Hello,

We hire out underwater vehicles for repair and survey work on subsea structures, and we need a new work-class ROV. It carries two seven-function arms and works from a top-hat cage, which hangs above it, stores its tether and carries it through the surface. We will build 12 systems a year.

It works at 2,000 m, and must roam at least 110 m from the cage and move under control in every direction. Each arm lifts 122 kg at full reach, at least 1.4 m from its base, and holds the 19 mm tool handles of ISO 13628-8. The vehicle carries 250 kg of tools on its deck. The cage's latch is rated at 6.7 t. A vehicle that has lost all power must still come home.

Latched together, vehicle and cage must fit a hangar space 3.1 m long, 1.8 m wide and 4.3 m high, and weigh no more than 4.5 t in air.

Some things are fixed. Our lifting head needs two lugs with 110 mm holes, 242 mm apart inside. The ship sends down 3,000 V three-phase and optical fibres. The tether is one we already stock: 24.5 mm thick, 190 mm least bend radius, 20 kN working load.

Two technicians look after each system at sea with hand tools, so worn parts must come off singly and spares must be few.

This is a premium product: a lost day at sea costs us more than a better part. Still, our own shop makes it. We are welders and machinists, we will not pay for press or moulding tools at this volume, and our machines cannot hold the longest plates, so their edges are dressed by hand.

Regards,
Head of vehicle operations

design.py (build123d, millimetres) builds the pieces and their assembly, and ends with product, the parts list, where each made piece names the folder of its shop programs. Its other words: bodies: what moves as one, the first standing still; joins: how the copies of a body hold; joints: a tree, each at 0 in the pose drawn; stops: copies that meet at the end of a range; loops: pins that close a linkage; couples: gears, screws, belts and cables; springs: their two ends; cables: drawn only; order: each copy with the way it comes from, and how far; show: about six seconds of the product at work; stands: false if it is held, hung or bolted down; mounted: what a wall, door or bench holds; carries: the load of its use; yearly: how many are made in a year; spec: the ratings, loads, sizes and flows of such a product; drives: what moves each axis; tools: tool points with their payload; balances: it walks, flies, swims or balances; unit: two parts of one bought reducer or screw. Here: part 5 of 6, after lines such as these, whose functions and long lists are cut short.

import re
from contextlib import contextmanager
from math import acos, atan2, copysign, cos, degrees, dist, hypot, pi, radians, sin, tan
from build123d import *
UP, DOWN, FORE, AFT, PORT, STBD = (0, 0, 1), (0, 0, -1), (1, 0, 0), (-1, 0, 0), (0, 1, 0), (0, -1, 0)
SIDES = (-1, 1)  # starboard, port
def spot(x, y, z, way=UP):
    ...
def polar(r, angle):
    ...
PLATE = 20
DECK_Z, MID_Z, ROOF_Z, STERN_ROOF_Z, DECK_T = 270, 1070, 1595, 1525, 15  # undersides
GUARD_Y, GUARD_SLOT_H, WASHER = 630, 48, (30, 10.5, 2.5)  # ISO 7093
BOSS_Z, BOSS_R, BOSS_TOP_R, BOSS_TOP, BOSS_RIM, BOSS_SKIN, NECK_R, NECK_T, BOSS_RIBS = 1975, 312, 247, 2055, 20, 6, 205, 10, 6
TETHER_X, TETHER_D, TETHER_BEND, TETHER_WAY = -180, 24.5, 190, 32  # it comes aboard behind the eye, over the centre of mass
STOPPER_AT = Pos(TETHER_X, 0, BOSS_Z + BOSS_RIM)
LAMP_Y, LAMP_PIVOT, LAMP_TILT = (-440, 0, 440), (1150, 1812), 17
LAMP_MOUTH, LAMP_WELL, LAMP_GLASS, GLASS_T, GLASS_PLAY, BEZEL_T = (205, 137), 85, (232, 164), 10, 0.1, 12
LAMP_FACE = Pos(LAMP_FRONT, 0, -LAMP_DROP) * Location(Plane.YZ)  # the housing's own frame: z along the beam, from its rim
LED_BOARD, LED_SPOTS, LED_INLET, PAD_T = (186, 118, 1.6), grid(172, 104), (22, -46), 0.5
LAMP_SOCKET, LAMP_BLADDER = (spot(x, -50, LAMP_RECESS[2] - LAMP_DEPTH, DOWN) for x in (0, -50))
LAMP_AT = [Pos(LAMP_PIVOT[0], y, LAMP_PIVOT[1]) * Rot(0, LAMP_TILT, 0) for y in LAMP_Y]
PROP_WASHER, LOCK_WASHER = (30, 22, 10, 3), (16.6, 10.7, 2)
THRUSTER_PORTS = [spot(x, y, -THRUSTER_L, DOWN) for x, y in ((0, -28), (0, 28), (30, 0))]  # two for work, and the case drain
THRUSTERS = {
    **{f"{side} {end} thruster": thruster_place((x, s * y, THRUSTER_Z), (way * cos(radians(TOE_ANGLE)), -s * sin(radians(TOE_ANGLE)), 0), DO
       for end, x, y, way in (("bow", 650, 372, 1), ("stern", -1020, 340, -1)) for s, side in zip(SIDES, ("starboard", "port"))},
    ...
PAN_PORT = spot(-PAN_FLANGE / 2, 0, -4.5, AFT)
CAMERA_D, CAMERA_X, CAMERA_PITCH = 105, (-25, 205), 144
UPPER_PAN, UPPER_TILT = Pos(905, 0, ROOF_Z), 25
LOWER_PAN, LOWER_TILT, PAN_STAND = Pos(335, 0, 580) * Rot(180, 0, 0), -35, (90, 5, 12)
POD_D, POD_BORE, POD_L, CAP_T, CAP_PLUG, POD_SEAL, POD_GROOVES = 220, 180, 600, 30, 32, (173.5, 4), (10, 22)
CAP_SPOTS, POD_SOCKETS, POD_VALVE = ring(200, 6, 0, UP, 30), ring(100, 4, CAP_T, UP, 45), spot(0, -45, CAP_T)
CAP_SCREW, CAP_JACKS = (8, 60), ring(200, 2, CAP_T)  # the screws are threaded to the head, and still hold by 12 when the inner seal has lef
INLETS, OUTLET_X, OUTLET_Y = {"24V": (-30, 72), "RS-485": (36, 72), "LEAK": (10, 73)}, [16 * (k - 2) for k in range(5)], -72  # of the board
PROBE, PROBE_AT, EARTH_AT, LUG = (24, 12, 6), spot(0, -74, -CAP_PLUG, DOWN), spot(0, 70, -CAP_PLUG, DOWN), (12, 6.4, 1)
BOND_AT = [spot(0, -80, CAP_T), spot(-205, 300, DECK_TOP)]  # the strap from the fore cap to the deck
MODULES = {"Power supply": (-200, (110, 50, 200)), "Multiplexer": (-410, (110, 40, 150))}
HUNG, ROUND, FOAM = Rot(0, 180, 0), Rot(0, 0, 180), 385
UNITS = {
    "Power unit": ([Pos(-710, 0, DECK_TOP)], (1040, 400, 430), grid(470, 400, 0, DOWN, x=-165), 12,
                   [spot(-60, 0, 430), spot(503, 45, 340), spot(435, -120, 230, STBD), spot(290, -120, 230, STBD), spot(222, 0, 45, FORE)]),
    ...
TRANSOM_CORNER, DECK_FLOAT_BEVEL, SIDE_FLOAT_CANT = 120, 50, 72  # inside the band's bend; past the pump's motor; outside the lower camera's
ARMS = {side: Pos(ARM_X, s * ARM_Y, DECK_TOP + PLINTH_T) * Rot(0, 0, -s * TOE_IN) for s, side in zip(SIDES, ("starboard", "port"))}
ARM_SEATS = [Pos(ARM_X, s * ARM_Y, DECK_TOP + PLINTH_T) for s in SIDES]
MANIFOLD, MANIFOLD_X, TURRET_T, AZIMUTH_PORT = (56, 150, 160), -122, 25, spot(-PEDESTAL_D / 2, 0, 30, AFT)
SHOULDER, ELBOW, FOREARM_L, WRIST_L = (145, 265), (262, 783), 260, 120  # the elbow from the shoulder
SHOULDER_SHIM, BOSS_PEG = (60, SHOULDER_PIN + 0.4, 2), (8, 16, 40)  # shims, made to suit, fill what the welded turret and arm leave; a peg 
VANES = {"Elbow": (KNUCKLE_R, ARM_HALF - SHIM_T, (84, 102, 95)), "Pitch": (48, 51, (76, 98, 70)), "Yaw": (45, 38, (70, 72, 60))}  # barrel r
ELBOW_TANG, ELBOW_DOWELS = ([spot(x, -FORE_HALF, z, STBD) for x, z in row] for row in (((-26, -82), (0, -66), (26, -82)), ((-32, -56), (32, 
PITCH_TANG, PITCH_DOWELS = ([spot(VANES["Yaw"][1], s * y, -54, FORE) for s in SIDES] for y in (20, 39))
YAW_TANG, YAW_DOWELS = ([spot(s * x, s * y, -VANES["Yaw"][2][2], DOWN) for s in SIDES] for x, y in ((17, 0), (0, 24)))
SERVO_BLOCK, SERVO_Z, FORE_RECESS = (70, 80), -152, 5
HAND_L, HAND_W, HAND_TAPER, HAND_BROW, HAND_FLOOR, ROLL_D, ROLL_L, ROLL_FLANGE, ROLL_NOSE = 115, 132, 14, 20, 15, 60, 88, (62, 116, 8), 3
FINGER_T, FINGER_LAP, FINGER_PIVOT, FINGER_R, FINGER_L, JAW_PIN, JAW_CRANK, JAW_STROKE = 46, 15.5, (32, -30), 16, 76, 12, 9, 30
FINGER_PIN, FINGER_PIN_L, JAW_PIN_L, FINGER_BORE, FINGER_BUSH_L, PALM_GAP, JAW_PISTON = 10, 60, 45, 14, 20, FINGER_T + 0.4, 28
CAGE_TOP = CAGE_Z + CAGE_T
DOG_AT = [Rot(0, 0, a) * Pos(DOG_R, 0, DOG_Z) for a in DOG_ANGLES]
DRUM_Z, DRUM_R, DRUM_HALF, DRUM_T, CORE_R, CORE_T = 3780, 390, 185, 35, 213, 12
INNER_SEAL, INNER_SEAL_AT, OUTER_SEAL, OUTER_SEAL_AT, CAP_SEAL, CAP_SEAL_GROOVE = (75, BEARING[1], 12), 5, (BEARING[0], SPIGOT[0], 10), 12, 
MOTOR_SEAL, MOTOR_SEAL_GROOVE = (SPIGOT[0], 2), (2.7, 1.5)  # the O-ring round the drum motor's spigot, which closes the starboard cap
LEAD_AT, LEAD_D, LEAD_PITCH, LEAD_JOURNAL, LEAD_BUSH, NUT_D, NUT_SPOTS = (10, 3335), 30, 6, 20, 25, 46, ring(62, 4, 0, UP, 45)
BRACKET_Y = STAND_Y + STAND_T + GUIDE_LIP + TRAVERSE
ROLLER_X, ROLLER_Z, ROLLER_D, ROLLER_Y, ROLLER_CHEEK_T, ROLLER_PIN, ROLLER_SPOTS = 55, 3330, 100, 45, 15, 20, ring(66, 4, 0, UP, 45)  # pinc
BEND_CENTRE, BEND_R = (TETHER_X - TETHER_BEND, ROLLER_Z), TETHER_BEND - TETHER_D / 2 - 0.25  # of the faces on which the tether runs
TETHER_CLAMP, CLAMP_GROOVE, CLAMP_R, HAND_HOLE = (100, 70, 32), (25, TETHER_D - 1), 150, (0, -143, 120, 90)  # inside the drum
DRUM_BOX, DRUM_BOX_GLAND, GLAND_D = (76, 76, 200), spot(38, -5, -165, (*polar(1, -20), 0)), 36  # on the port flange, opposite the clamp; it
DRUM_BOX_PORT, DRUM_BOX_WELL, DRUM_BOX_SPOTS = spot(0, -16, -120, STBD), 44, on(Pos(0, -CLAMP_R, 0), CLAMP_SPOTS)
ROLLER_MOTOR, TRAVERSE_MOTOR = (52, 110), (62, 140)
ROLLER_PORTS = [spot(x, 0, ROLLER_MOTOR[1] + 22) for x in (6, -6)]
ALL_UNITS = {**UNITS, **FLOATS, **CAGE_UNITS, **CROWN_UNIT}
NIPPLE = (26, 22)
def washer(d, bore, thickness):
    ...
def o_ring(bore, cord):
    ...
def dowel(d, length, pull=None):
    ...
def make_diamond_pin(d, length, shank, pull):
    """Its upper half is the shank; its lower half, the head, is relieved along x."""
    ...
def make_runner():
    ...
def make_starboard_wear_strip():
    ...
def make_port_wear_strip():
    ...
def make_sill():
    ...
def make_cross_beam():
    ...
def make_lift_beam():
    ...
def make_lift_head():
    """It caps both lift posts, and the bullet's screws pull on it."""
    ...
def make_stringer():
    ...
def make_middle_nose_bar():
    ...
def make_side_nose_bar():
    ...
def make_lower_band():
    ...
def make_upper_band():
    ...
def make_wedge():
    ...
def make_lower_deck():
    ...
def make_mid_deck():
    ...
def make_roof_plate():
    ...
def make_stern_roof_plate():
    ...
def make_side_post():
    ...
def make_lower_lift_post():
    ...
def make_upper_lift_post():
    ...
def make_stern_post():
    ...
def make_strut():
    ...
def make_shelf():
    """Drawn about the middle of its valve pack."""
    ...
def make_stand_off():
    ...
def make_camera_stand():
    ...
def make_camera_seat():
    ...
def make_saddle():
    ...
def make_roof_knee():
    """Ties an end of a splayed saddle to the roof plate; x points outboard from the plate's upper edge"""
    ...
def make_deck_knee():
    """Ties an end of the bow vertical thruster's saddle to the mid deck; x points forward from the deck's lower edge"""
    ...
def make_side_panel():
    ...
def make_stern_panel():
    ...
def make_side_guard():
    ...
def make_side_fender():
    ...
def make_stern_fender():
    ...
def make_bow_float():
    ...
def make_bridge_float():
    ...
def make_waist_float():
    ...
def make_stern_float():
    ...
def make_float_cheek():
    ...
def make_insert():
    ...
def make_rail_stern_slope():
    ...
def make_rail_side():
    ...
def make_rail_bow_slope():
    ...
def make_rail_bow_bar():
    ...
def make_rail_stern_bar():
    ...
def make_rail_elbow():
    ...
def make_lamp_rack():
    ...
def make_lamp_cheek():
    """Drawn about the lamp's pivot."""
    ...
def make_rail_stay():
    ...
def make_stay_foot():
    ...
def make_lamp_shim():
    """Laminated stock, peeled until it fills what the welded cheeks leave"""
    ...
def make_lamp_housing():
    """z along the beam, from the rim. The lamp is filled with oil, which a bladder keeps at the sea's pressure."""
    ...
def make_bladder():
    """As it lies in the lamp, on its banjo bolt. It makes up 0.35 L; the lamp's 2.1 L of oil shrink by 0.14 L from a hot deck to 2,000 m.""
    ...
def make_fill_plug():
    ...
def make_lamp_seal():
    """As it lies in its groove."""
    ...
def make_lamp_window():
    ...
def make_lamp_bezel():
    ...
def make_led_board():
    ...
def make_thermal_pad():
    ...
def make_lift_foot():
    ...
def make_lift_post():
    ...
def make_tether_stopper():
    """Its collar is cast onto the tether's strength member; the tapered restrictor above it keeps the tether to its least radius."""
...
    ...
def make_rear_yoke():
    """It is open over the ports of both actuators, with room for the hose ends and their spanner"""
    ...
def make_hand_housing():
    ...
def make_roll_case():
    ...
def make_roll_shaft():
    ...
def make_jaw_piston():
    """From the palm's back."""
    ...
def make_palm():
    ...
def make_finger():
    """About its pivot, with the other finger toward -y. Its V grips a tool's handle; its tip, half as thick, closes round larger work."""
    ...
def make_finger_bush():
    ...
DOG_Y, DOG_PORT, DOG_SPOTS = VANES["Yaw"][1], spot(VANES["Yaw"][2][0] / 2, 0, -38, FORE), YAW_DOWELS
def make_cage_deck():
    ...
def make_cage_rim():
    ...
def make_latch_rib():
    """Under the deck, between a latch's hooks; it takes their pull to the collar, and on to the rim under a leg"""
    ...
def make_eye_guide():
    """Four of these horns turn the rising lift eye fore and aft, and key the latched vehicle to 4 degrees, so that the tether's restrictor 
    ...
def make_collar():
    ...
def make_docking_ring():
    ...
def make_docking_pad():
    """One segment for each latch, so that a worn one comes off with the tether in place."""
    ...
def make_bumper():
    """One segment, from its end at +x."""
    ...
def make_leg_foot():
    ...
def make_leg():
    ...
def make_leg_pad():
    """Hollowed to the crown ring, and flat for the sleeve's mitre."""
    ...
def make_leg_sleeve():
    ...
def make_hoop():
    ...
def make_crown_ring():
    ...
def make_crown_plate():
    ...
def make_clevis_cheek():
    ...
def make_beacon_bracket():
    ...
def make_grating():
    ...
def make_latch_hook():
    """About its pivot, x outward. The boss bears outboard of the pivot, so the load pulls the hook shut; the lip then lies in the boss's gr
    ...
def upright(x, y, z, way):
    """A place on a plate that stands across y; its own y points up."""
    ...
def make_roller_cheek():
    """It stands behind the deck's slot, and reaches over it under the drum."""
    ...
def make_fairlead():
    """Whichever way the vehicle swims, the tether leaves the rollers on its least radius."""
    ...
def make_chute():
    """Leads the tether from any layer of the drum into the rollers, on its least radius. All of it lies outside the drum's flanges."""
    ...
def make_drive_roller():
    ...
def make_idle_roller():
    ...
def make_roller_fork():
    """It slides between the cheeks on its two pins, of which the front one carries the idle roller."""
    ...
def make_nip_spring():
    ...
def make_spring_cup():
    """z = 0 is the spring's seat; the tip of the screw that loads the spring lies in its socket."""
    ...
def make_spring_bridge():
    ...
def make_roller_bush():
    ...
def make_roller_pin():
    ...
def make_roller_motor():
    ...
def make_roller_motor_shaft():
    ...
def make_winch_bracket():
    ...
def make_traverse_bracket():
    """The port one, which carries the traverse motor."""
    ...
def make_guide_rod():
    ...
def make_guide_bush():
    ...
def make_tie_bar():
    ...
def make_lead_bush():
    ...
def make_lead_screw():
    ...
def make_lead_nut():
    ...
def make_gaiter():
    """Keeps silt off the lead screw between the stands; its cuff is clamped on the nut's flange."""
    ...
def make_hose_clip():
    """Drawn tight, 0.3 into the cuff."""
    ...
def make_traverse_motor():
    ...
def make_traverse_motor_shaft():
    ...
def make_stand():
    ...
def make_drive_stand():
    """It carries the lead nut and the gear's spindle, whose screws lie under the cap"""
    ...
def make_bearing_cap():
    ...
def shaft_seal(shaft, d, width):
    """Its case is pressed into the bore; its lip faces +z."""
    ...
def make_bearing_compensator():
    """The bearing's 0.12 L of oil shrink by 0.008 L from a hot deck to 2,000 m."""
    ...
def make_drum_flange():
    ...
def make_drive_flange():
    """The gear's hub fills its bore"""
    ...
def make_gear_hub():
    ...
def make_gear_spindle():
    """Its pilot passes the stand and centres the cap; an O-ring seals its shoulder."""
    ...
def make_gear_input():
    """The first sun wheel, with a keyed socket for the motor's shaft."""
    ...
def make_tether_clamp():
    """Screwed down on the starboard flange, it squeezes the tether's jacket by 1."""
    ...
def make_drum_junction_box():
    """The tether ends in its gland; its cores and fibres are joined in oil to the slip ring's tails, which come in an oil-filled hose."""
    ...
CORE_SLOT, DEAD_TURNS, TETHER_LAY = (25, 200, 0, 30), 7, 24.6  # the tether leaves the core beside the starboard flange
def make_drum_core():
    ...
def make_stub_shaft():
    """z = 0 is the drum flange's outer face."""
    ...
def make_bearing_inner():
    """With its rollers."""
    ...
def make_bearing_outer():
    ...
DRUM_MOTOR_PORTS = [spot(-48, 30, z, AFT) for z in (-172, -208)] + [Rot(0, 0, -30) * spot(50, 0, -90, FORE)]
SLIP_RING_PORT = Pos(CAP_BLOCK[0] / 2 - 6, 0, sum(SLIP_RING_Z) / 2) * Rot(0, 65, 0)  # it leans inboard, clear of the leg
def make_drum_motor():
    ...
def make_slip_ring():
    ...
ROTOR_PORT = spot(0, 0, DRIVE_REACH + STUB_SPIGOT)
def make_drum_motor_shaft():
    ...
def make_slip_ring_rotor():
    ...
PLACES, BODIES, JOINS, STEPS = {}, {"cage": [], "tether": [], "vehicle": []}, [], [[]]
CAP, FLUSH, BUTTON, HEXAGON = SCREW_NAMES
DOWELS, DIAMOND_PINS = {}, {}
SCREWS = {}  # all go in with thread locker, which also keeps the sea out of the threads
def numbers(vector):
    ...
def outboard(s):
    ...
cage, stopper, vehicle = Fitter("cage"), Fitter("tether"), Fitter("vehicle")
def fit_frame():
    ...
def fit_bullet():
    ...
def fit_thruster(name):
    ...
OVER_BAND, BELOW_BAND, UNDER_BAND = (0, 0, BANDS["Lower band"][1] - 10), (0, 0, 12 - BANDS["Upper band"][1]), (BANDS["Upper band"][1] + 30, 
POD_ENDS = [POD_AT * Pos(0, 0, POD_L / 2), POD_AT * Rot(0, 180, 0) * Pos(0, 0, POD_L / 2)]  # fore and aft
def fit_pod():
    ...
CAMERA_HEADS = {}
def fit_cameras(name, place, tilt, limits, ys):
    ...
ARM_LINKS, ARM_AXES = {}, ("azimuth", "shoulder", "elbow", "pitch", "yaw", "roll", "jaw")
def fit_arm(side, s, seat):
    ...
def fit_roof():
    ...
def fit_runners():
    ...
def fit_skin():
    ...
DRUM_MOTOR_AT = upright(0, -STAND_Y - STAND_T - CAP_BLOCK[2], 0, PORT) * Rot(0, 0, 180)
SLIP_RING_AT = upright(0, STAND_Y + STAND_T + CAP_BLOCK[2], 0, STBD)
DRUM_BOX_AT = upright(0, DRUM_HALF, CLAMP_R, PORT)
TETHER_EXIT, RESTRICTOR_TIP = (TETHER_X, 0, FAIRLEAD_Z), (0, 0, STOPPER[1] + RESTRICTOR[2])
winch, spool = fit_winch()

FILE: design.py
with vehicle.group("vehicle", DOWN, 500):
    fit_frame()
    fit_bullet()
    vehicle.unit("Anode", [[OVER_BAND, (-1500, 0, 0)], AFT], aside=(180, (0, 900, 0)))
    vehicle.unit("Motor compensator", [[OVER_BAND, (-1500, 0, 0)]])
    vehicle.unit("Lid float", [[(0, 0, -30), (0, -900, 0)]], aside=(150, (0, 900, 0)))
    vehicle.unit("Sonar", [FORE])
    fit_runners()
    for box in ("Termination box", "Thruster valve pack"):
        vehicle.unit(box, [[(0, 0, 25), (0, -900, 0)]], aside=UNDER_BAND)
    fit_cameras("lower", LOWER_PAN, LOWER_TILT, [-20, 60], [0])
    vehicle.unit("Horn float", [FORE, FORE])
    for thruster in reversed(THRUSTERS):
        fit_thruster(thruster)
    vehicle.unit("Power unit", [[OVER_BAND, (-1500, 0, 0)]])
    vehicle.unit("Transformer", [[OVER_BAND, (0, -800, 0)]])
    vehicle.unit("Box compensator", [[OVER_BAND, (0, 800, 0)]])
    fit_pod()
    vehicle.unit("Doppler log", [[OVER_BAND, (-600, 0, 0)]])
    vehicle.unit("Gyro", [[OVER_BAND, (-600, 0, 0)]])
    for unit in ("Filter", "Oil tank"):
        vehicle.unit(unit, [[OVER_BAND, (0, -800, 0)]])
    vehicle.unit("Lower side float", [[OVER_BAND, (0, s * 900, 0)] for s in SIDES])
    vehicle.unit("Toe float", 2 * [[(0, 0, 70), (900, 0, 0)]])
    vehicle.unit("Upper side float", [[BELOW_BAND, (0, s * 900, 0)] for s in SIDES])
    vehicle.unit("Arm valve pack", 2 * [[(0, 0, 23), (900, 0, 0)]], PLATE, standard=CAP)
    for arm in zip(ARMS, SIDES, ARM_SEATS):
        fit_arm(*arm)
    fit_roof()
    fit_cameras("upper", UPPER_PAN, UPPER_TILT, [-45, 60], CAMERA_Y)
    for s, side in zip(SIDES, ARMS):
        vehicle.unit(f"{side.capitalize()} brow float", [outboard(s)], aside=(215, (-230, 0, 0), (0, 900, 0)))
        vehicle.unit(f"{side.capitalize()} column float", [outboard(s)], aside=(310, (0, 40, 0), (-100, 0, 0), (0, 900, 0)))
    vehicle.unit("Transom float", [[BELOW_BAND, (-600, 0, 0)]], aside=(45, (-900, 0, 0)))
    vehicle.unit("Deck float", [[BELOW_BAND, (0, s * 900, 0)] for s in SIDES], aside=(45, (0, 900, 0)))
    for s, side in zip(SIDES, ARMS):
        vehicle.unit(f"{side.capitalize()} box float", [outboard(s)], aside=(60, (0, 900, 0)))
    vehicle.unit("Keel float", 4 * [DOWN], aside=(300,))
    vehicle.unit("Bilge float", 2 * [DOWN], aside=(300,))
    for block_name in ("Stem float", "Centre float"):
        vehicle.unit(block_name, [DOWN], aside=(300,))
    vehicle.unit("Compensator", [[(0, 0, 10), (0, s * 900, 0)] for s in SIDES], aside=(45, (0, 900, 0)))
    vehicle.unit("Accumulator", [PORT], aside=(170, (0, 900, 0)))
    fit_skin()


# ---------------------------------------------------------------- cables and hoses
# A run is a list of (body, point): the tip of a plug, corners, and the tip of another plug.

CABLES = []
HOSE, LEAD_WIRE, EARTH_WIRE = "#b9bdc9 rubber", "#7b7f8b rubber", "#7fae3a rubber"


def via(fitter, *points):
    return [(fitter.body, Vector(fitter.point(*p))) for p in points]


def plug(fitter, place, lead, height=NIPPLE[1]):
    return via(fitter.at(place), (0, 0, height), (0, 0, height + lead))


def port(unit, number, lead, copy=0):
    places, *_, ports = ALL_UNITS[unit]
    return plug(vehicle if unit in UNITS else cage, places[copy] * ports[number], lead)


def pod_socket(end, number, lead=50):
    return plug(vehicle, POD_ENDS[end] * POD_SOCKETS[number], lead, SOCKET_H)


CAMERAS, LAMPS, THRUSTER_PACK, ARM_PACKS = range(4)  # the sockets of the pod's fore cap; the sonar shares the last

def stations(d, run):
    """Rounds each corner of a run, to seven diameters where there is room."""
    points = [p for _, p in run]
    ways = [(b - a).normalized() for a, b in zip(points, points[1:])]
    turns = [0, *[tan(radians(a.get_angle(b)) / 2) for a, b in zip(ways, ways[1:])], 0]
    room = [(b - a).length / max(s + t, 1e-6) for a, b, s, t in zip(points, points[1:], turns, turns[1:])]
    found = [(*run[0], ways[0])]
    for k, (body, p) in enumerate(run[1:-1], 1):
        radius, before, after = min(TETHER_BEND if d == TETHER_D else 7 * d, room[k - 1], room[k]), ways[k - 1], ways[k]
        found.append((body, p - before * radius * turns[k], before))
        if turns[k] > 0.5:
            found.append((body, p + (after - before).normalized() * radius * (hypot(1, turns[k]) - 1), (before + after).normalized()))
        found.append((body, p + after * radius * turns[k], after))
    found = [a for a, b in zip(found, [*found[1:], (*run[-1], None)]) if (a[1] - b[1]).length > 2 or a is found[0]] + [(*run[-1], ways[-1])]
    found = [b for a, b in zip([None, *found], found) if a is None or (a[1] - b[1]).length > 2]
    return [[body, numbers(p), numbers(way)] for body, p, way in found]


def cable(d, finish, start, corners, end):
    CABLES.append({"d": d, "finish": finish, "through": stations(d, start + corners + end[::-1])})


def bight(d, start, end, *middle):
    """A hose from the winch's carriage, long enough for the whole traverse; middle gives the points that it hangs through, each with its way."""
    between = [[cage.body, point, numbers(Vector(way).normalized())] for point, way in middle]
    CABLES.append({"d": d, "finish": HOSE, "through": [stations(d, start)[0], *between, stations(d, end[::-1])[-1]]})


def lay_tether():
    """One cable in four lengths: on the drum, over the chute, free in the water, and aboard; past the clamp a slack turn of it leads to the drum's junction box.
    Only its dead turns are drawn on the drum"""
    r, reach, rise = CORE_R + TETHER_D / 2 + 0.3, -BEND_CENTRE[0], DRUM_Z - ROLLER_Z
    wrap = degrees(atan2(rise, reach) - acos((r + TETHER_BEND) / hypot(rise, reach)))  # round the chute
    first, last = 270 + 360 * DEAD_TURNS, 270 - wrap  # it comes out of the core and leaves the drum aft, so many degrees over the front from the top
    wound = lambda angle: (r * sin(radians(angle)), TETHER_LAY * (last - angle) / 360, r * cos(radians(angle)))
    tangent = lambda angle: numbers((-cos(radians(angle)), TETHER_LAY / (2 * pi * r), sin(radians(angle))))
    y, end = wound(first)[1], TETHER_CLAMP[0] / 2
    inside = [[spool.body, spool.point(CLAMP_R - r - x, y, z), numbers((-z / CLAMP_R, 0, -x / CLAMP_R))] for x, z in (polar(CLAMP_R, a) for a in (90, 45))]
    turns = [[spool.body, spool.point(*wound(a)), tangent(a)] for a in (*range(first, 270, -45), last)]
    gland = spool.at(DRUM_BOX_AT * DRUM_BOX_GLAND)
    coil = [Vector(spool.point(*p)) for p in ((-139, 10, 62), (-152, -11, -41), (-94, -45, -134), (15, -85, -171), (127, -124, -127), (185, -152, -16), (155, -168, 100))]
    coil = [Vector(gland.point(0, 0, NIPPLE[1])), *coil, Vector(spool.point(end, y, CLAMP_R))]
    slack = [[spool.body, numbers(b), numbers((c - a).normalized())] for a, b, c in zip(coil, coil[1:], coil[2:])]
    CABLES.append({"d": TETHER_D, "finish": HOSE, "through": [[spool.body, numbers(coil[0]), gland.way(UP)], *slack, [spool.body, spool.point(end, y, CLAMP_R), AFT], *inside, *turns]})
    cable(16, HOSE, plug(spool, DRUM_BOX_AT * DRUM_BOX_PORT, CLAMP_R - DRUM_BOX[1] / 2), [], plug(spool, SLIP_RING_AT * ROTOR_PORT, 0)[:1])
    (x, z), way = polar(TETHER_BEND, wrap), numbers((sin(radians(wrap)), 0, -cos(radians(wrap))))
    chute = [[cage.body, cage.point(x - reach, 0, ROLLER_Z + z), way], [cage.body, TETHER_EXIT, DOWN]]
    CABLES.append({"d": TETHER_D, "finish": HOSE, "through": [[winch.body, winch.point(*wound(last)), way], *chute]})
    cable(TETHER_D, HOSE, via(cage, TETHER_EXIT), [], via(stopper.at(STOPPER_AT), RESTRICTOR_TIP))
    cable(TETHER_D, HOSE, via(stopper.at(STOPPER_AT), RESTRICTOR_TIP), via(vehicle.at(STOPPER_AT), (0, 0, -BOSS_RIM)), port("Termination box", 0, 328))


def lay_cage():
    at, box = lambda *points: via(cage, *points), lambda k, lead: port("Cage valve box", k, lead)
    motor = [plug(winch, DRUM_MOTOR_AT * place, 50) for place in DRUM_MOTOR_PORTS]
    for k, (x, y) in enumerate(((-205, -510), (-180, -485))):
        cable(30, HOSE, port("Umbilical termination", k, 68), at((x, y, 4130)), box(2 + k, 400))
    cable(30, HOSE, port("Umbilical termination", 2, 60), at((400, 320, 4060)), port("Junction box", 0, 400))
    for k, y in enumerate((-565, -610)):
        bight(20, motor[k], box(k, 50), ((-165, y, 3705), (0, -1.4, -1)), ((-105, y - 55, 3635), (1, 0, -0.4)))
    bight(30, motor[2], port("Cage power unit", 0, 50), ((410, -420, 3730), (0.2, 0, -1)))
    bight(34, plug(winch, SLIP_RING_AT * SLIP_RING_PORT, 50), port("Junction box", 1, 50), ((370, 370, 3775), (1, 0.2, -0.5)), ((445, 385, 3685), (0.3, 0.1, -1)))
    for k, pump in enumerate((1, 3)):
        cable(16, HOSE, port("Cage power unit", pump, 60), [], box(4 + k, 50))
    for k, place in enumerate(ROLLER_PORTS):
        cable(10, HOSE, box(6 + k, 80), [], plug(cage, upright(TETHER_X + ROLLER_X, -ROLLER_Y - ROLLER_CHEEK_T, ROLLER_Z, STBD) * ROUND * place, 80, 0))
    cable(14, HOSE, port("Cage compensator", 0, 70), at((-555, 200, 3570), (-555, -150, 3470)), box(8, 60))
    cable(10, HOSE, port("Cage compensator", 1, 60), at((-150, 430, 3171)), port("Junction box", 4, 60))
    cable(14, LEAD_WIRE, port("Junction box", 3, 60), at((565, 170, 3115), (565, -230, 3115)), port("Cage power unit", 2, 60))
    cable(10, LEAD_WIRE, plug(cage, upright(LEAD_AT[0], BRACKET_Y + PLATE + TRAVERSE_MOTOR[1], LEAD_AT[1], PORT), 62), at((150, 600, 3420), (250, 480, 3570)), port("Junction box", 2, 60))
    ring_main = [(x, y, CAGE_TOP + 22) for x, y in ((-60, -410), (230, -290), (400, -130), (400, 120), (215, 270), (-80, 400))]  # the latches have a valve and a line of their own
    for place, count in zip(DOG_AT, (3, 6, 0)):
        cable(10, HOSE, box(9, 50), at(*ring_main[:count]), plug(cage, place * DOG_PORT, 45))


def lay_oil():
    pack = lambda s, k, lead: port("Thruster valve pack", 8 * (s > 0) + k, lead)
    for s, side in zip(SIDES, ARMS):
        at = lambda *points: via(vehicle, *[(x, s * y, z) for x, y, z in points])
        motor = lambda name, k, lead: plug(vehicle, THRUSTERS[name] * THRUSTER_PORTS[k], lead)
        fore, aft = (port("Compensator", k, 60, s > 0) for k in (int(s > 0), int(s < 0)))
        for k in range(2):
            cable(20, HOSE, motor(f"{side} bow thruster", k, 60), at((20, 535, 1250 + 60 * k), (-50 - 40 * k, 330, 1375 + 10 * k)), pack(s, 7 - k, 80))
            cable(20, HOSE, motor(f"{side} stern thruster", k, 60), at((-520, 450, 1300 + 50 * k), (-360 + 34 * k, 290, 1375)), pack(s, k, 75))
            cable(20, HOSE, motor(f"{side} vertical thruster", k, 130), at((-240 + 34 * k, 310, 1348 + 22 * k)), pack(s, 3 + k, 90))
        cable(20, HOSE, motor("bow vertical thruster", int(s > 0), 75), at((420, 40, 1420), (130, 40, 1330), (-60, 42, 1470)), pack(s, 5, 160))
        cable(12, HOSE, fore, at((-60, 400, 1230), (-120, 215, 1350), (-220, 200, 1480)), pack(s, 2, 150))
        to_tank = [(-150, -415, 890), (-150, -415, 746)] if s > 0 else [(-155, -485, 930), (-150, -485, 746)]
        cable(20, HOSE, port("Compensator", 3 - (s > 0), 160 if s > 0 else 90, s > 0), via(vehicle, *to_tank), port("Oil tank", 3 - (s > 0), 69))
        cable(8, HOSE, motor(f"{side} bow thruster", 2, 50), at((150, 560, 1210)), fore)
        cable(8, HOSE, motor(f"{side} stern thruster", 2, 50), at((-520, 500, 1260)), aft)
        cable(8, HOSE, motor(f"{side} vertical thruster", 2, 50), at((-300, 575, 1300)), aft)
        for k, number in enumerate((18, 19)):
            cable(16, HOSE, port("Thruster valve pack", number, 300), at((-130, 250 + 90 * k, 755)), port("Arm valve pack", 5 + s * (k - 1), 150, s > 0))
    cable(8, HOSE, plug(vehicle, THRUSTERS["bow vertical thruster"] * THRUSTER_PORTS[2], 60), via(vehicle, (420, 0, 1380), (200, -20, 1280), (20, 0, 1360)), port("Thruster valve pack", 22, 55))
    cable(76, HOSE, port("Oil tank", 0, 20), [], port("Power unit", 2, 20))
    cable(38, HOSE, port("Power unit", 3, 70), [], port("Filter", 0, 70))
    cable(38, HOSE, port("Filter", 1, 138), [], port("Thruster valve pack", 16, 358))
    cable(50, HOSE, port("Thruster valve pack", 17, 438), [], port("Oil tank", 1, 40))
    cable(12, HOSE, port("Power unit", 1, 60), via(vehicle, (-205, -100, 700), (-205, -330, 735)), port("Oil tank", 4, 55))
    cable(12, HOSE, port("Accumulator", 0, 42), via(vehicle, (-316, 420, 1140), (-350, 330, 1130), (-345, 260, 1130)), port("Thruster valve pack", 21, 45))
    cable(10, HOSE, port("Box compensator", 1, 65), via(vehicle, (-560, 90, 742)), port("Termination box", 4, 320))
    cable(10, HOSE, port("Box compensator", 0, 65), via(vehicle, (-480, 0, 745)), port("Transformer", 2, 135))
    cable(10, HOSE, port("Motor compensator", 0, 70), via(vehicle, (-290, 45, 335)), port("Power unit", 4, 60))


# The fixed leads lie against the roof plate, over the upper head's sweep. Each camera's lead has a bight behind its head for the whole pan and tilt
ROOF_LEAD_Z, CAMERA_BIGHTS = ROOF_Z - 6, {"upper": ((680, 740), 235, 1535), "lower": ((125, 200), 140, 740)}  # x of its two runs, how far it reaches across, and its height
CAMERA_LEAD = 80  # from the plug's axis to the first corner


def lay_electrics():
    at = lambda *points: via(vehicle, *points)
    cable(24, LEAD_WIRE, port("Termination box", 1, 100), [], port("Power unit", 0, 100))
    cable(14, LEAD_WIRE, port("Termination box", 2, 310), at((-710, -200, 735)), port("Transformer", 0, 110))
    cable(12, LEAD_WIRE, port("Transformer", 1, 130), at((-930, -60, 745), (-1030, 290, 680), (-1030, 330, 500)), pod_socket(1, 0, 60))
    cable(10, LEAD_WIRE, port("Termination box", 3, 310), at((-680, 290, 725), (-1030, 430, 640)), pod_socket(1, 1, 60))
    cable(10, LEAD_WIRE, pod_socket(1, 2), at((-1030, 470, 450), (-1120, 440, 640)), port("Gyro", 0, 60))
    cable(10, LEAD_WIRE, pod_socket(1, 3), at((-1050, 250, 420), (-1130, 230, 745), (-1130, -200, 745)), port("Doppler log", 0, 120))
    inboard = [(-185, 380, 600), (-165, 200, 730), (125, 183, 740)]
    riser = [*inboard, (140, 20, 950), (140, 0, 1200)]
    cable(12, LEAD_WIRE, pod_socket(0, THRUSTER_PACK), at((-185, 300, 600), (-160, 100, 740)), port("Thruster valve pack", 20, 200))
    for s in SIDES:
        cable(12, LEAD_WIRE, pod_socket(0, ARM_PACKS), at((-175, 430, 745), *([(-115, 100, 735), (-115, -440, 735)] if s < 0 else [])), port("Arm valve pack", 5 + s, 90, s > 0))
    cable(8, LEAD_WIRE, pod_socket(0, ARM_PACKS), at((-165, 172, 305)), port("Sonar", 0, 75))
    cable(5, EARTH_WIRE, plug(vehicle, POD_ENDS[0] * BOND_AT[0] * Pos(8, 0, 0), 60, 1.5), [], plug(vehicle, BOND_AT[1] * Pos(8, 0, 0), 45, 1.5))
    under_roof = [*riser, (230, 15, 1560), (420, 20, 1570), (560, 25, ROOF_LEAD_Z)]
    for y, place in zip(LAMP_Y, LAMP_AT):
        rise = (1025, 0.8 * y + 110 * (y == 0))
        cable(10, LEAD_WIRE, pod_socket(0, LAMPS), at(*under_roof, (760, copysign(130, y), ROOF_LEAD_Z), (*rise, ROOF_LEAD_Z), (*rise, 1680)), plug(vehicle, place * LAMP_FACE * LAMP_SOCKET, 40, SOCKET_H))
    for name, ys, place, trunk, branch in (("upper", CAMERA_Y, UPPER_PAN, [*riser, (240, -15, 1530)], [(480, 0, 1530), (560, 0, ROOF_LEAD_Z)]), ("lower", [0], LOWER_PAN, inboard, [(125, 178, 440), (250, 0, 440)])):
        cable(7, LEAD_WIRE, pod_socket(0, CAMERAS), at(*trunk, *branch), plug(vehicle, place * PAN_PORT, 22, 0))
        (aft, fore), reach, height = CAMERA_BIGHTS[name]
        for y in ys:
            s, z = -1 if y < 0 else 1, height + 9 * y / CAMERA_PITCH
            outlet = Pos(-CAMERA_PLUG[1] / 2, y, 0) * spot(*CAMERA_PORT.position, outboard(-s))
            slack = [(aft, 0, z), (aft, -s * reach, z), (fore, -s * reach, z), (fore, y - s * CAMERA_LEAD, z)]
            cable(8, LEAD_WIRE, pod_socket(0, CAMERAS), at(*trunk, *slack), plug(CAMERA_HEADS[name], outlet, CAMERA_LEAD - CAMERA_PLUG[0] / 2, CAMERA_PLUG[0] / 2))


def lay_pod():
    """Two-core power wires and screened data and video leads inside the pod, in the frame of its fore cap; and the wire inside each lamp."""
    cap, board = vehicle.at(POD_ENDS[0]), vehicle.at(POD_ENDS[0] * BOARD_AT)
    pins = lambda end, k, lead=62: plug(vehicle, POD_ENDS[end] * POD_SOCKETS[k], -lead, -16)
    terminal = lambda x, y: via(board, (x, y + copysign(4, y), 6), (x, y + copysign(24, y), 6))
    (supply_z, (width, _, supply_l)), (mux_z, (_, _, mux_l)) = MODULES.values()
    supply_fore, supply_aft, mux_fore, mux_aft = supply_z + supply_l / 2, supply_z - supply_l / 2, mux_z + mux_l / 2, mux_z - mux_l / 2
    round_chassis = lambda s, z: via(cap, (s * width / 2, -30, z), (s * 78, -30, z), (s * 83, 20, z))
    for k, x in enumerate(OUTLET_X):
        cable(3, LEAD_WIRE, terminal(x - 2.5, OUTLET_Y), [], pins(0, LAMPS if k < len(LAMP_Y) else CAMERAS, 68))
    for k in (THRUSTER_PACK, ARM_PACKS):
        x, y, _ = POD_SOCKETS[k].position
        cable(6, LEAD_WIRE, via(cap, (x, y, supply_fore)), [], pins(0, k))
        cable(4, LEAD_WIRE, via(cap, (x, -22, mux_fore), (x, -22, mux_fore + 17)), via(cap, (1.9 * x, -20, supply_aft - 12), (1.9 * x, -20, supply_fore + 12)), pins(0, k, 85))
        cable(5, LEAD_WIRE, via(cap, (-x, y, mux_aft)), [], pins(1, k))
    cable(6, LEAD_WIRE, round_chassis(1, mux_fore - 30), via(cap, (66, 35, supply_aft), (66, 35, supply_fore)), pins(0, CAMERAS, 75))
    cable(5, LEAD_WIRE, pins(1, 0), via(cap, (-68, -24, mux_aft - 35), (-68, -32, mux_fore + 5), (-35, -42, supply_aft - 18)), via(cap, (-35, -42, supply_aft)))
    cable(3, EARTH_WIRE, pins(1, 0), via(cap, (-66, -32, mux_aft - 35), (-64, -41, mux_fore + 5), (-25, -52, supply_aft - 18)), via(cap, (-25, -52, supply_aft)))
    cable(3, EARTH_WIRE, round_chassis(1, supply_fore - 15), via(cap, (45, 62, -85)), plug(cap, EARTH_AT * Pos(8, 0, 0), 22, 1.5))
    cable(3, LEAD_WIRE, pins(1, 1), via(cap, (15, -30, mux_aft - 45)), via(cap, (15, -30, mux_aft)))
    cable(4, LEAD_WIRE, via(cap, (0, -30, supply_aft)), [], via(cap, (0, -30, mux_fore)))
    cable(4, LEAD_WIRE, round_chassis(-1, supply_aft + 8), via(cap, (-55, 26, supply_aft + 4)), terminal(INLETS["24V"][0] - 2.5, INLETS["24V"][1]))
    cable(4, LEAD_WIRE, round_chassis(1, mux_fore - 10), [], terminal(INLETS["RS-485"][0] - 5, INLETS["RS-485"][1]))
    cable(2, LEAD_WIRE, via(board, (*INLETS["LEAK"], 7), (*INLETS["LEAK"], 28)), via(cap, (0, 36, mux_fore), (0, 36, mux_aft - 45)), plug(vehicle, POD_ENDS[1] * PROBE_AT, 14, PROBE[2]))
    for place in LAMP_AT:
        lamp, top = vehicle.at(place * LAMP_FACE), 30 - LAMP_WELL
        cable(3, LEAD_WIRE, plug(lamp, LAMP_SOCKET, 16 + LAMP_SOCKET.position.Z - top, -16), [], via(lamp, (*LED_INLET, 11 - LAMP_WELL), (*LED_INLET, top)))


# An arm's four lines drop from the valve pack and lie side by side in a flat loop inboard, long enough for the azimuth's whole swing
ARM_LOOP, ARM_LOOP_PITCH, ARM_LOOP_DROP = (550, 200), 22, 168
SHOULDER_LOOP, ELBOW_LOOP = 210, 405  # the top of the arch over the turret, and the bottom of the loop before the upper arm: each feeds its joint's whole range


def lay_arm(s, base, top, upper, barrel, fore, pitch, hand):
    for k in range(4):
        start = port("Arm valve pack", k, ARM_LOOP_DROP, s > 0)
        (x, _, z), y = start[-1][1], s * (ARM_LOOP[1] - ARM_LOOP_PITCH * k)
        cable(16, HOSE, start, via(vehicle, (x, y, z), (ARM_LOOP[0] + ARM_LOOP_PITCH * k, y, z)), plug(top, MANIFOLD_PORTS[k], 90, 12))
    cable(14, HOSE, port("Arm valve pack", 7, 60, s > 0), via(vehicle, (490, s * 545, 500), (520, s * 535, 365)), plug(base, AZIMUTH_PORT, 60, 12))
    over_turret = lambda k, more=0: via(top, (MANIFOLD_X, k * (125 + more), SHOULDER_LOOP), (20, k * (20 + more), SHOULDER_LOOP), (30, k * (20 + more), 125)) + via(upper, (-10, k * (16 + more), 130))
    for k, place in enumerate(CYLINDER_PORTS):
        cable(10, HOSE, plug(top, MANIFOLD_PORTS[5 + k], 40 + 12 * k, 12), over_turret(1, 12 * k), plug(barrel, place, 70, 0))
    loop = [(28, -45, 210), (62, -47, 400), (104, -45, 590), (126, -45, 706), (188, -45, 700), (176, -45, ELBOW_LOOP), (176, 45, ELBOW_LOOP), (180, 45, 520)]
    cable(10, HOSE, plug(top, MANIFOLD_PORTS[4], 40, 12), over_turret(-1) + via(upper, *loop), plug(fore, SERVO_INLET, 25, MICRO_PORT[1]))
    rolls = [plug(hand, Pos(0, 0, -HAND_L) * place, 22 + 10 * (k % 2), MICRO_PORT[1]) for k, place in enumerate(ROLL_PORTS)]
    yaws = [plug(pitch, YAW_AT * place, lead, MICRO_PORT[1]) for place, lead in zip(YAW_PORTS, (18, 16, 23))]
    pitches = [plug(pitch, place, 16 + 6 * k, MICRO_PORT[1]) for k, place in enumerate(PITCH_PORTS)]
    for k, (place, end) in enumerate(zip(SERVO_PORTS, [*rolls[:3], yaws[0], pitches[1], pitches[0], pitches[2], *yaws[1:], *rolls[3:]])):
        x, y, _ = place.position
        corners = via(fore, (x, y, LOOP_TOP), (x - LOOP_W, y, LOOP_TOP), (x - LOOP_W, y, SERVO_LEDGE[1]))
        corners += via(pitch, *[(-70, y, -60)] * (end not in pitches), *[(-80, y, -WRIST_L - 15)] * (end in rolls))
        cable(*((MICRO_LEAD, LEAD_WIRE) if k in (2, 5, 7) else (MICRO_HOSE, HOSE)), via(fore.at(place), (0, 0, MICRO_PORT[1])), corners, end)
    for y in SIDES:
        cable(6, HOSE, via(fore, (0, 20 * y, SERVO_Z + SERVO_BLOCK[1] / 2)), [], via(fore, (0, 20 * y, -VANES["Elbow"][2][2])))


# Supplies:
#   3000 V three-phase, 25 A: umbilical termination, junction box, slip ring, tether, termination box, pump motor (93 kW, 21 A) and transformer.
#   440 V, 10 A: junction box's transformer to the cage power unit. The ship's console holds the contactors, the insulation monitor and the stop button, which cuts both pumps.
#   24 V, 12 A on the cage: valve box and traverse motor (8 A). The valve box has a valve each for the drum motor with its brake, the pinch roller, and the three latches.
#   230 V, 5 A, three cores: transformer to the pod's power supply. Its earth wire ends on a screw of its own in the pod's cap; a strap bonds the cap to the frame,
#   and the frame has the tether's earth through the termination box.
#   24 V, 40 A on the vehicle, from the fused outputs of the pod's power supply: thruster valve pack 3.5 A, arm valve packs 2 x 4.5 A with their manifolds and servo blocks,
#   sonar, Doppler log, gyro and multiplexer 2.7 A. The multiplexer has a data lead to each of them and a video and data lead to the cameras; the valves centre when it falls silent.
#   The control board (11 A, fused at 15 A) switches the live side of the lamps (3 x 2 A) and of both camera heads (pan-and-tilt 1.7 A, cameras 0.4 A each), each through
#   a fuse of its own, and watches the leak probe.
#   Oil at 207 bar, 240 L/min: tank, suction hose (1.3 m/s), pump, pressure filter, thruster valve pack, return filter in the tank; the thruster valve pack feeds both arm valve packs.
#   Both main compensators keep the tank just over the sea's pressure, and the pump's case drains to it. Each thruster has two hoses, and a case drain to a compensator, or from the bow vertical one to the thruster valve pack.
#   Each arm has four lines (pressure, return, drain, power with data) to its manifold, which serves the shoulder and feeds the servo block; from that, pitch, yaw, roll
#   and jaw have two hoses each, and each resolver a lead, all with a loop for the wrist's swing.
#   Compensation: the box compensator fills the termination box and the transformer, and the pump's motor has its own. The cage's fills the valve box and the junction box,
#   whose cables to the slip ring and the umbilical termination run in oil-filled hoses and fill these; a hose through the slip ring's rotor fills the drum's junction box.
#   The wires of each compensator's level sensor run inside its hose.
lay_tether()
lay_cage()
lay_oil()
lay_electrics()
lay_pod()
for s, links in zip(SIDES, ARM_LINKS.values()):
    lay_arm(s, *links)

# ---------------------------------------------------------------- the product

def copies(piece, shape):
    return [place * shape for place in PLACES[piece]]


def screws(piece):
    return copies(piece, screw(*SCREWS[piece]))


def dowels(piece):
    return copies(piece, dowel(*DOWELS[piece]))


def diamond_pins(piece):
    return copies(piece, make_diamond_pin(*DIAMOND_PINS[piece]))


if __name__ == "__main__":
    assembly = Compound(children=[
        *copies("Cage deck", make_cage_deck()),  # Cage deck
        *copies("Latch rib", make_latch_rib()),  # Latch rib
        *copies("Collar", make_collar()),  # Collar
        *copies("Cage rim", make_cage_rim()),  # Cage rim
        *copies("Docking ring", make_docking_ring()),  # Docking ring
        *copies("Roller cheek", make_roller_cheek()),  # Roller cheek
        *copies("Spring bridge", make_spring_bridge()),  # Spring bridge
        *copies("Eye guide", make_eye_guide()),  # Eye guide
        *copies("Docking pad", make_docking_pad()),  # Docking pad
        *copies("Bumper", make_bumper()),  # Bumper
        *copies("Latch actuator", vane_case("Yaw", DOG_SPOTS, [DOG_PORT])),  # Latch actuator
        *copies("Latch actuator shaft", vane_shaft("Yaw")),  # Latch actuator shaft
        *copies("Latch hook", make_latch_hook()),  # Latch hook
        *copies("Roller fork", make_roller_fork()),  # Roller fork
        *copies("Idle roller", make_idle_roller()),  # Idle roller
        *copies("Nip spring", make_nip_spring()),  # Nip spring
        *copies("Spring cup", make_spring_cup()),  # Spring cup
        *copies("Roller bush", make_roller_bush()),  # Roller bush
        *copies("Roller pin", make_roller_pin()),  # Roller pin
        *copies("Large washer", washer(*WASHER)),  # Large washer
        *copies("Drive roller", make_drive_roller()),  # Drive roller
        *copies("Roller motor", make_roller_motor()),  # Roller motor
        *copies("Roller motor shaft", make_roller_motor_shaft()),  # Roller motor shaft
        *copies("Drive stand", make_drive_stand()),  # Drive stand
        *copies("Stand", make_stand()),  # Stand
        *copies("Guide bush", make_guide_bush()),  # Guide bush
        *copies("Lead nut", make_lead_nut()),  # Lead nut
        *copies("Lead screw", make_lead_screw()),  # Lead screw
        *copies("Gaiter", make_gaiter()),  # Gaiter
        *copies("Hose clip", make_hose_clip()),  # Hose clip
        *copies("Tie bar", make_tie_bar()),  # Tie bar
        *copies("Drum core", make_drum_core()),  # Drum core
        *copies("Drive flange", make_drive_flange()),  # Drive flange
        *copies("Drum flange", make_drum_flange()),  # Drum flange
        *copies("Drum gear hub", make_gear_hub()),  # Drum gear hub
        *copies("Drum gear spindle", make_gear_spindle()),  # Drum gear spindle
        *copies("Drum gear input", make_gear_input()),  # Drum gear input
        *copies("Tether clamp", make_tether_clamp()),  # Tether clamp
        *copies("Drum junction box", make_drum_junction_box()),  # Drum junction box
        *copies("Stub shaft", make_stub_shaft()),  # Stub shaft
        *copies("Inner seal", shaft_seal(*INNER_SEAL)),  # Inner seal
        *copies("Outer seal", shaft_seal(*OUTER_SEAL)),  # Outer seal
        *copies("Cap seal", o_ring(*CAP_SEAL)),  # Cap seal
        *copies("Motor seal", o_ring(*MOTOR_SEAL)),  # Motor seal
        *copies("Bearing compensator", make_bearing_compensator()),  # Bearing compensator
        *copies("Bearing inner ring", make_bearing_inner()),  # Bearing inner ring
        *copies("Bearing outer ring", make_bearing_outer()),  # Bearing outer ring
        *copies("Bearing cap", make_bearing_cap()),  # Bearing cap
        *copies("Drum motor", make_drum_motor()),  # Drum motor
        *copies("Drum motor shaft", make_drum_motor_shaft()),  # Drum motor shaft
        *copies("Slip ring", make_slip_ring()),  # Slip ring
        *copies("Slip ring rotor", make_slip_ring_rotor()),  # Slip ring rotor
        *copies("Guide rod", make_guide_rod()),  # Guide rod
        *copies("Winch bracket", make_winch_bracket()),  # Winch bracket
        *copies("Traverse bracket", make_traverse_bracket()),  # Traverse bracket
        *copies("Lead bush", make_lead_bush()),  # Lead bush
        *copies("Traverse motor", make_traverse_motor()),  # Traverse motor
        *copies("Traverse motor shaft", make_traverse_motor_shaft()),  # Traverse motor shaft
        *copies("Fairlead", make_fairlead()),  # Fairlead
        *copies("Chute", make_chute()),  # Chute

        *copies("Cage valve box", box_unit("Cage valve box", 0)),  # Cage valve box
        *copies("Cage power unit", can_unit("Cage power unit")),  # Cage power unit
        *copies("Junction box", box_unit("Junction box", 0)),  # Junction box
        *copies("Cage compensator", can_unit("Cage compensator")),  # Cage compensator
        *copies("Cage anode", box_unit("Cage anode", 0)),  # Cage anode
        *copies("Grating", make_grating()),  # Grating
        *copies("Crown ring", make_crown_ring()),  # Crown ring
        *copies("Crown plate", make_crown_plate()),  # Crown plate
        *copies("Clevis cheek", make_clevis_cheek()),  # Clevis cheek
        *copies("Leg pad", make_leg_pad()),  # Leg pad
        *copies("Leg sleeve", make_leg_sleeve()),  # Leg sleeve
        *copies("Leg", make_leg()),  # Leg
        *copies("Hoop", make_hoop()),  # Hoop
        *copies("Beacon bracket", make_beacon_bracket()),  # Beacon bracket
        *copies("Leg foot", make_leg_foot()),  # Leg foot
        *copies("Umbilical termination", can_unit("Umbilical termination")),  # Umbilical termination
        *copies("Sill", make_sill()),  # Sill
        *copies("Cross beam", make_cross_beam()),  # Cross beam
        *copies("Lift beam", make_lift_beam()),  # Lift beam
        *copies("Stringer", make_stringer()),  # Stringer
        *copies("Middle nose bar", make_middle_nose_bar()),  # Middle nose bar
        *copies("Side nose bar", make_side_nose_bar()),  # Side nose bar
        *copies("Lower deck", make_lower_deck()),  # Lower deck
        *copies("Lower band", make_lower_band()),  # Lower band
        *copies("Wedge", make_wedge()),  # Wedge
        *copies("Side post", make_side_post()),  # Side post
        *copies("Lower lift post", make_lower_lift_post()),  # Lower lift post
        *copies("Shelf", make_shelf()),  # Shelf
        *copies("Camera stand", make_camera_stand()),  # Camera stand
        *copies("Camera seat", make_camera_seat()),  # Camera seat
        *copies("Mid deck", make_mid_deck()),  # Mid deck
        *copies("Upper band", make_upper_band()),  # Upper band
        *copies("Saddle", make_saddle()),  # Saddle
        *copies("Deck knee", make_deck_knee()),  # Deck knee
        *copies("Upper lift post", make_upper_lift_post()),  # Upper lift post
        *copies("Stern post", make_stern_post()),  # Stern post
        *copies("Strut", make_strut()),  # Strut
        *copies("Stand-off", make_stand_off()),  # Stand-off
        *copies("Lift head", make_lift_head()),  # Lift head
        *copies("Roof plate", make_roof_plate()),  # Roof plate
        *copies("Stern roof plate", make_stern_roof_plate()),  # Stern roof plate
        *copies("Roof knee", make_roof_knee()),  # Roof knee
        *copies("Anode", box_unit("Anode", 0)),  # Anode
        *copies("Sonar", box_unit("Sonar", 0, 25)),  # Sonar
        *copies("Runner", make_runner()),  # Runner
        *copies("Starboard wear strip", make_starboard_wear_strip()),  # Starboard wear strip
        *copies("Port wear strip", make_port_wear_strip()),  # Port wear strip
        *copies("Termination box", box_unit("Termination box")),  # Termination box
        *copies("Thruster valve pack", box_unit("Thruster valve pack")),  # Thruster valve pack
        *copies("Pan base", make_pan_base()),  # Pan base
        *copies("Pan head", make_pan_head()),  # Pan head
        *copies("Tilt yoke", make_tilt_yoke()),  # Tilt yoke
        *copies("Lower camera bar", make_lower_camera_bar()),  # Lower camera bar
        *copies("Camera", make_camera()),  # Camera
        *copies("Duct", make_duct()),  # Duct
        *copies("Spider", make_spider()),  # Spider
        *copies("Inlet shroud", make_inlet_shroud()),  # Inlet shroud
        *copies("Thruster motor", make_thruster_motor()),  # Thruster motor
        *copies("Thruster motor shaft", make_thruster_shaft()),  # Thruster motor shaft
        *copies("Propeller", make_propeller()),  # Propeller
        *copies("Propeller washer", make_propeller_washer()),  # Propeller washer
        *copies("Lock washer", washer(*LOCK_WASHER)),  # Lock washer
        *copies("Grille", make_grille()),  # Grille
        *copies("Power unit", make_power_unit()),  # Power unit
        *copies("Transformer", box_unit("Transformer")),  # Transformer
        *copies("Box compensator", can_unit("Box compensator")),  # Box compensator
        *copies("Pod cradle", make_pod_cradle()),  # Pod cradle
        *copies("Pod tube", make_pod_tube()),  # Pod tube
        *copies("Pod cap", make_pod_cap()),  # Pod cap
        *copies("Pod seal", o_ring(*POD_SEAL)),  # Pod seal
        *copies("Socket", make_socket()),  # Socket
        *copies("Chassis", make_chassis()),  # Chassis
        *copies("Chassis ring", make_chassis_ring()),  # Chassis ring
        *copies("Relief valve", make_relief_valve()),  # Relief valve
        *copies("Spacer", make_spacer()),  # Spacer
        *copies("Power supply", make_power_supply()),  # Power supply
        *copies("Multiplexer", make_multiplexer()),  # Multiplexer
        *copies("Control board", make_control_board()),  # Control board
        *copies("Earth lug", washer(*LUG)),  # Earth lug
        *copies("Leak probe", make_leak_probe()),  # Leak probe
        *copies("Pod clamp", make_pod_clamp()),  # Pod clamp
        *copies("Doppler log", can_unit("Doppler log")),  # Doppler log
        *copies("Gyro", can_unit("Gyro")),  # Gyro
        *copies("Filter", can_unit("Filter")),  # Filter
        *copies("Oil tank", can_unit("Oil tank")),  # Oil tank
        *copies("Motor compensator", can_unit("Motor compensator")),  # Motor compensator
        *copies("Lower side float", float_block("Lower side float", cant=SIDE_FLOAT_CANT)),  # Lower side float
        *copies("Toe float", float_block("Toe float")),  # Toe float
        *copies("Upper side float", float_block("Upper side float")),  # Upper side float
        *copies("Arm valve pack", box_unit("Arm valve pack", 0, 35)),  # Arm valve pack
        *copies("Upper camera bar", make_upper_camera_bar()),  # Upper camera bar
        *copies("Plinth", make_plinth()),  # Plinth
        *copies("Azimuth actuator", make_azimuth_case()),  # Azimuth actuator
        *copies("Azimuth actuator shaft", make_azimuth_shaft()),  # Azimuth actuator shaft
        *copies("Turret plate", make_turret_plate()),  # Turret plate
        *copies("Turret web", make_turret_web()),  # Turret web
        *copies("Turret cheek", make_turret_cheek()),  # Turret cheek
        *copies("Turret ear", make_turret_ear()),  # Turret ear
        *copies("Manifold", make_manifold()),  # Manifold
        *copies("Upper arm right", make_upper_arm_right()),  # Upper arm right
        *copies("Front web", make_front_web()),  # Front web
        *copies("Back web", make_back_web()),  # Back web
        *copies("Upper arm left", make_upper_arm_left()),  # Upper arm left
        *copies("Shoulder bush", make_shoulder_bush()),  # Shoulder bush
        *copies("Cylinder barrel", make_cylinder_barrel()),  # Cylinder barrel
        *copies("Cylinder rod", make_cylinder_rod()),  # Cylinder rod
        *copies("Cylinder head pin", make_cylinder_head_pin()),  # Cylinder head pin
        *copies("Shoulder pin", make_shoulder_pin()),  # Shoulder pin
        *copies("Shoulder shim", washer(*SHOULDER_SHIM)),  # Shoulder shim
        *copies("Shoulder boss", make_shoulder_boss()),  # Shoulder boss
        *copies("Cylinder foot pin", make_cylinder_foot_pin()),  # Cylinder foot pin
        *copies("Forearm side", make_forearm_side()),  # Forearm side
        *copies("Forearm web", make_forearm_web()),  # Forearm web
        *copies("Servo block", make_servo_block()),  # Servo block
        *copies("Elbow actuator", vane_case("Elbow", turned_round(ELBOW_TANG + ELBOW_DOWELS))),  # Elbow actuator
        *copies("Elbow actuator shaft", vane_shaft("Elbow")),  # Elbow actuator shaft
        *copies("Pitch actuator", vane_case("Pitch", turned_round(PITCH_TANG + PITCH_DOWELS), PITCH_PORTS, MICRO_PORT)),  # Pitch actuator
        *copies("Pitch actuator shaft", vane_shaft("Pitch")),  # Pitch actuator shaft
        *copies("Wrist yoke", make_wrist_yoke()),  # Wrist yoke
        *copies("Rear yoke", make_rear_yoke()),  # Rear yoke
        *copies("Yaw actuator", vane_case("Yaw", YAW_TANG + YAW_DOWELS)),  # Yaw actuator
        *copies("Yaw actuator shaft", vane_shaft("Yaw", YAW_PORTS)),  # Yaw actuator shaft
        *copies("Hand housing", make_hand_housing()),  # Hand housing
        *copies("Roll motor", make_roll_case()),  # Roll motor
        *copies("Roll motor shaft", make_roll_shaft()),  # Roll motor shaft
        *copies("Jaw piston", make_jaw_piston()),  # Jaw piston
        *copies("Palm", make_palm()),  # Palm
        *copies("Finger", make_finger()),  # Finger
        *copies("Finger bush", make_finger_bush()),  # Finger bush
        *copies("Finger pin", dowel(FINGER_PIN, FINGER_PIN_L)),  # Finger pin
        *copies("Jaw pin", dowel(JAW_PIN, JAW_PIN_L)),  # Jaw pin
        *copies("Elbow shim", make_elbow_shim()),  # Elbow shim
        *copies("Waist float", make_waist_float()),  # Waist float
        *copies("Stern float", make_stern_float()),  # Stern float
        *copies("Bridge float", make_bridge_float()),  # Bridge float
        *copies("Float cheek", make_float_cheek()),  # Float cheek
        *copies("Insert", make_insert()),  # Insert
        *copies("Bow float", make_bow_float()),  # Bow float
        *copies("Rail stern bar", make_rail_stern_bar()),  # Rail stern bar
        *copies("Rail elbow", make_rail_elbow()),  # Rail elbow
        *copies("Rail stern slope", make_rail_stern_slope()),  # Rail stern slope
        *copies("Rail side", make_rail_side()),  # Rail side
        *copies("Rail bow slope", make_rail_bow_slope()),  # Rail bow slope
        *copies("Rail bow bar", make_rail_bow_bar()),  # Rail bow bar
        *copies("Rail stay", make_rail_stay()),  # Rail stay
        *copies("Stay foot", make_stay_foot()),  # Stay foot
        *copies("Lamp rack", make_lamp_rack()),  # Lamp rack
        *copies("Lamp cheek", make_lamp_cheek()),  # Lamp cheek
        *copies("Lamp housing", make_lamp_housing()),  # Lamp housing
        *copies("Bladder", make_bladder()),  # Bladder
        *copies("Thermal pad", make_thermal_pad()),  # Thermal pad
        *copies("LED board", make_led_board()),  # LED board
        *copies("Lamp seal", make_lamp_seal()),  # Lamp seal
        *copies("Lamp window", make_lamp_window()),  # Lamp window
        *copies("Lamp bezel", make_lamp_bezel()),  # Lamp bezel
        *copies("Fill plug", make_fill_plug()),  # Fill plug
        *copies("Lamp shim", make_lamp_shim()),  # Lamp shim
        *copies("Tether stopper", make_tether_stopper()),  # Tether stopper
        *copies("Stopper cap", make_stopper_cap()),  # Stopper cap
        *copies("Lift foot", make_lift_foot()),  # Lift foot
        *copies("Lift post", make_lift_post()),  # Lift post
        *copies("Boss rim", make_boss_rim()),  # Boss rim
        *copies("Boss neck", make_boss_neck()),  # Boss neck
        *copies("Boss rib", make_boss_rib()),  # Boss rib
        *copies("Boss cone", make_boss_cone()),  # Boss cone
        *copies("Lift eye", make_lift_eye()),  # Lift eye
        *copies("Long boss gusset", make_long_boss_gusset()),  # Long boss gusset
        *copies("Short boss gusset", make_short_boss_gusset()),  # Short boss gusset
        *copies("Starboard brow float", make_brow_float("Starboard")),  # Starboard brow float
        *copies("Port brow float", make_brow_float("Port")),  # Port brow float
        *copies("Starboard column float", make_column_float("Starboard")),  # Starboard column float
        *copies("Port column float", make_column_float("Port")),  # Port column float
        *copies("Starboard box float", make_box_float("Starboard")),  # Starboard box float
        *copies("Port box float", make_box_float("Port")),  # Port box float
        *copies("Deck float", float_block("Deck float", bevel=DECK_FLOAT_BEVEL)),  # Deck float
        *copies("Horn float", float_block("Horn float", 60)),  # Horn float
        *copies("Transom float", float_block("Transom float", TRANSOM_CORNER)),  # Transom float
        *copies("Lid float", float_block("Lid float")),  # Lid float
        *copies("Stem float", float_block("Stem float")),  # Stem float
        *copies("Bilge float", float_block("Bilge float")),  # Bilge float
        *copies("Keel float", float_block("Keel float")),  # Keel float
        *copies("Centre float", float_block("Centre float")),  # Centre float
        *copies("Compensator", make_compensator()),  # Compensator
        *copies("Accumulator", make_accumulator()),  # Accumulator
        *copies("Side panel", make_side_panel()),  # Side panel
        *copies("Side guard", make_side_guard()),  # Side guard
        *copies("Stern panel", make_stern_panel()),  # Stern panel
        *copies("Stern fender", make_stern_fender()),  # Stern fender
        *copies("Side fender", make_side_fender()),  # Side fender
        *dowels("Dowel 8x16"),  # Dowel 8x16
        *dowels("Dowel 10x24"),  # Dowel 10x24
        *dowels("Dowel 10x30"),  # Dowel 10x30
        *diamond_pins("Diamond pin 8x16"),  # Diamond pin 8x16
        *diamond_pins("Diamond pin 10x24"),  # Diamond pin 10x24
        *diamond_pins("Diamond pin 10x30"),  # Diamond pin 10x30
        *diamond_pins("Diamond pin 10x40"),  # Diamond pin 10x40
        *screws("Sunk screw M6x16"),  # Sunk screw M6x16
        *screws("Sunk screw M6x20"),  # Sunk screw M6x20
        *screws("Sunk screw M6x25"),  # Sunk screw M6x25
        *screws("Sunk screw M8x20"),  # Sunk screw M8x20
        *screws("Sunk screw M10x25"),  # Sunk screw M10x25
        *screws("Sunk screw M10x30"),  # Sunk screw M10x30
        *screws("Sunk screw M10x35"),  # Sunk screw M10x35
        *screws("Sunk screw M10x60"),  # Sunk screw M10x60
        *screws("Sunk screw M10x80"),  # Sunk screw M10x80
        *screws("Sunk screw M12x35"),  # Sunk screw M12x35
        *screws("Sunk screw M12x40"),  # Sunk screw M12x40
        *screws("Sunk screw M12x45"),  # Sunk screw M12x45
        *screws("Sunk screw M12x60"),  # Sunk screw M12x60
        *screws("Sunk screw M12x80"),  # Sunk screw M12x80
        *screws("Screw M3x8"),  # Screw M3x8
        *screws("Screw M6x12"),  # Screw M6x12
        *screws("Screw M6x16"),  # Screw M6x16
        *screws("Screw M6x20"),  # Screw M6x20
        *screws("Screw M8x20"),  # Screw M8x20
        *screws("Screw M8x25"),  # Screw M8x25
        *screws("Screw M8x40"),  # Screw M8x40
        *screws("Screw M8x45"),  # Screw M8x45
        *copies("Hexagon screw M8x60", hexagon_screw(*CAP_SCREW)),  # Hexagon screw M8x60
        *screws("Screw M10x25"),  # Screw M10x25
        *screws("Screw M10x30"),  # Screw M10x30
        *screws("Screw M10x35"),  # Screw M10x35
        *screws("Screw M10x40"),  # Screw M10x40
        *screws("Screw M12x25"),  # Screw M12x25
        *screws("Screw M12x35"),  # Screw M12x35
        *screws("Screw M12x40"),  # Screw M12x40
        *screws("Screw M12x45"),  # Screw M12x45
        *screws("Screw M12x55"),  # Screw M12x55
        *screws("Screw M12x75"),  # Screw M12x75
        *screws("Screw M12x160"),  # Screw M12x160
        *screws("Screw M16x35"),  # Screw M16x35
        *screws("Screw M16x40"),  # Screw M16x40
        *screws("Screw M16x50"),  # Screw M16x50
        *screws("Screw M16x60"),  # Screw M16x60
        *screws("Screw M16x90"),  # Screw M16x90
        *screws("Button screw M10x16"),  # Button screw M10x16
        *screws("Button screw M10x25"),  # Button screw M10x25
        *screws("Button screw M10x30"),  # Button screw M10x30
        *screws("Button screw M10x40"),  # Button screw M10x40
    ])

ALUMINIUM, SHEET_ALUMINIUM, STAINLESS = "aluminium 6061-T6", "aluminium 5052-H32", "stainless steel 316"
PAINT, PLASTIC = "#c9ccd8 paint", "#c9ccd8 plastic"
MADE = {
    (ALUMINIUM, PAINT): [
        "Sill", "Cross beam", "Lift beam", "Stringer", "Middle nose bar", "Side nose bar", "Lower band", "Upper band", "Wedge", "Lower deck", "Mid deck", "Roof plate", "Stern roof plate",
        "Side post", "Lower lift post", "Upper lift post", "Lift head", "Stern post", "Strut", "Shelf", "Stand-off", "Camera stand", "Camera seat", "Saddle", "Roof knee", "Deck knee",
        "Rail stern slope", "Rail side", "Rail bow slope", "Rail bow bar", "Rail stern bar", "Lamp rack", "Lamp cheek", "Rail stay", "Stay foot", "Lamp housing", "Lamp bezel",
        "Lift foot", "Lift post", "Boss rim", "Boss rib", "Long boss gusset", "Short boss gusset", "Lift eye",
        "Plinth", "Turret plate", "Turret cheek", "Turret web", "Turret ear", "Shoulder boss", "Upper arm right", "Upper arm left", "Back web", "Forearm side", "Forearm web",
        "Wrist yoke", "Rear yoke", "Hand housing", "Upper camera bar", "Lower camera bar", "Stand", "Drive stand", "Bearing cap", "Drum flange", "Drive flange", "Drum core"],
    ("aluminium A356", PAINT): ["Propeller"],
    (ALUMINIUM, "anodised aluminium"): ["Pod tube", "Pod cap", "Tie bar", "Tether clamp", "Insert"],
    (SHEET_ALUMINIUM, PAINT): ["Duct", "Inlet shroud", "Spider", "Grille", "Front web", "Boss cone", "Boss neck"],
    (SHEET_ALUMINIUM, "aluminium"): ["Chassis"],
    (STAINLESS, PAINT): [
        "Cage deck", "Latch rib", "Cage rim", "Collar", "Docking ring", "Roller cheek", "Spring bridge", "Eye guide", "Fairlead", "Leg foot", "Leg", "Leg sleeve", "Leg pad", "Hoop",
        "Crown ring", "Crown plate", "Beacon bracket", "Winch bracket", "Traverse bracket"],
    ("structural steel S355", PAINT): ["Clevis cheek"],
    (STAINLESS, "stainless steel"): [
        "Stopper cap", "Lamp shim", "Elbow shim", "Shoulder shim", "Propeller washer", "Shoulder pin", "Cylinder head pin", "Cylinder foot pin",
        "Palm", "Latch hook", "Roller pin", "Roller fork", "Spring cup", "Stub shaft"],
    ("stainless steel 17-4PH", "stainless steel"): ["Finger", "Guide rod", *DIAMOND_PINS],
    ("stainless steel 304", "stainless steel"): ["Nip spring"],
    ("phosphor bronze", "bronze"): ["Shoulder bush", "Guide bush", "Lead bush", "Roller bush"],
    ("PP", PLASTIC): ["Runner", "Starboard wear strip", "Port wear strip", "Side panel", "Stern panel", "Side guard"],
    ("HDPE", PLASTIC): ["Side fender", "Stern fender", "Bumper", "Grating", "Docking pad"],
    ("acetal (POM)", PLASTIC): ["Pod cradle", "Pod clamp", "Chassis ring", "Chute"],
    ("foam", PAINT): ["Bow float", "Bridge float", "Waist float", "Stern float", "Float cheek"],
    ("silicone", "grey rubber"): ["Thermal pad"],
    ("acrylic", "clear"): ["Lamp window"],
    ("FR4", "green"): ["Control board", "LED board"],
}
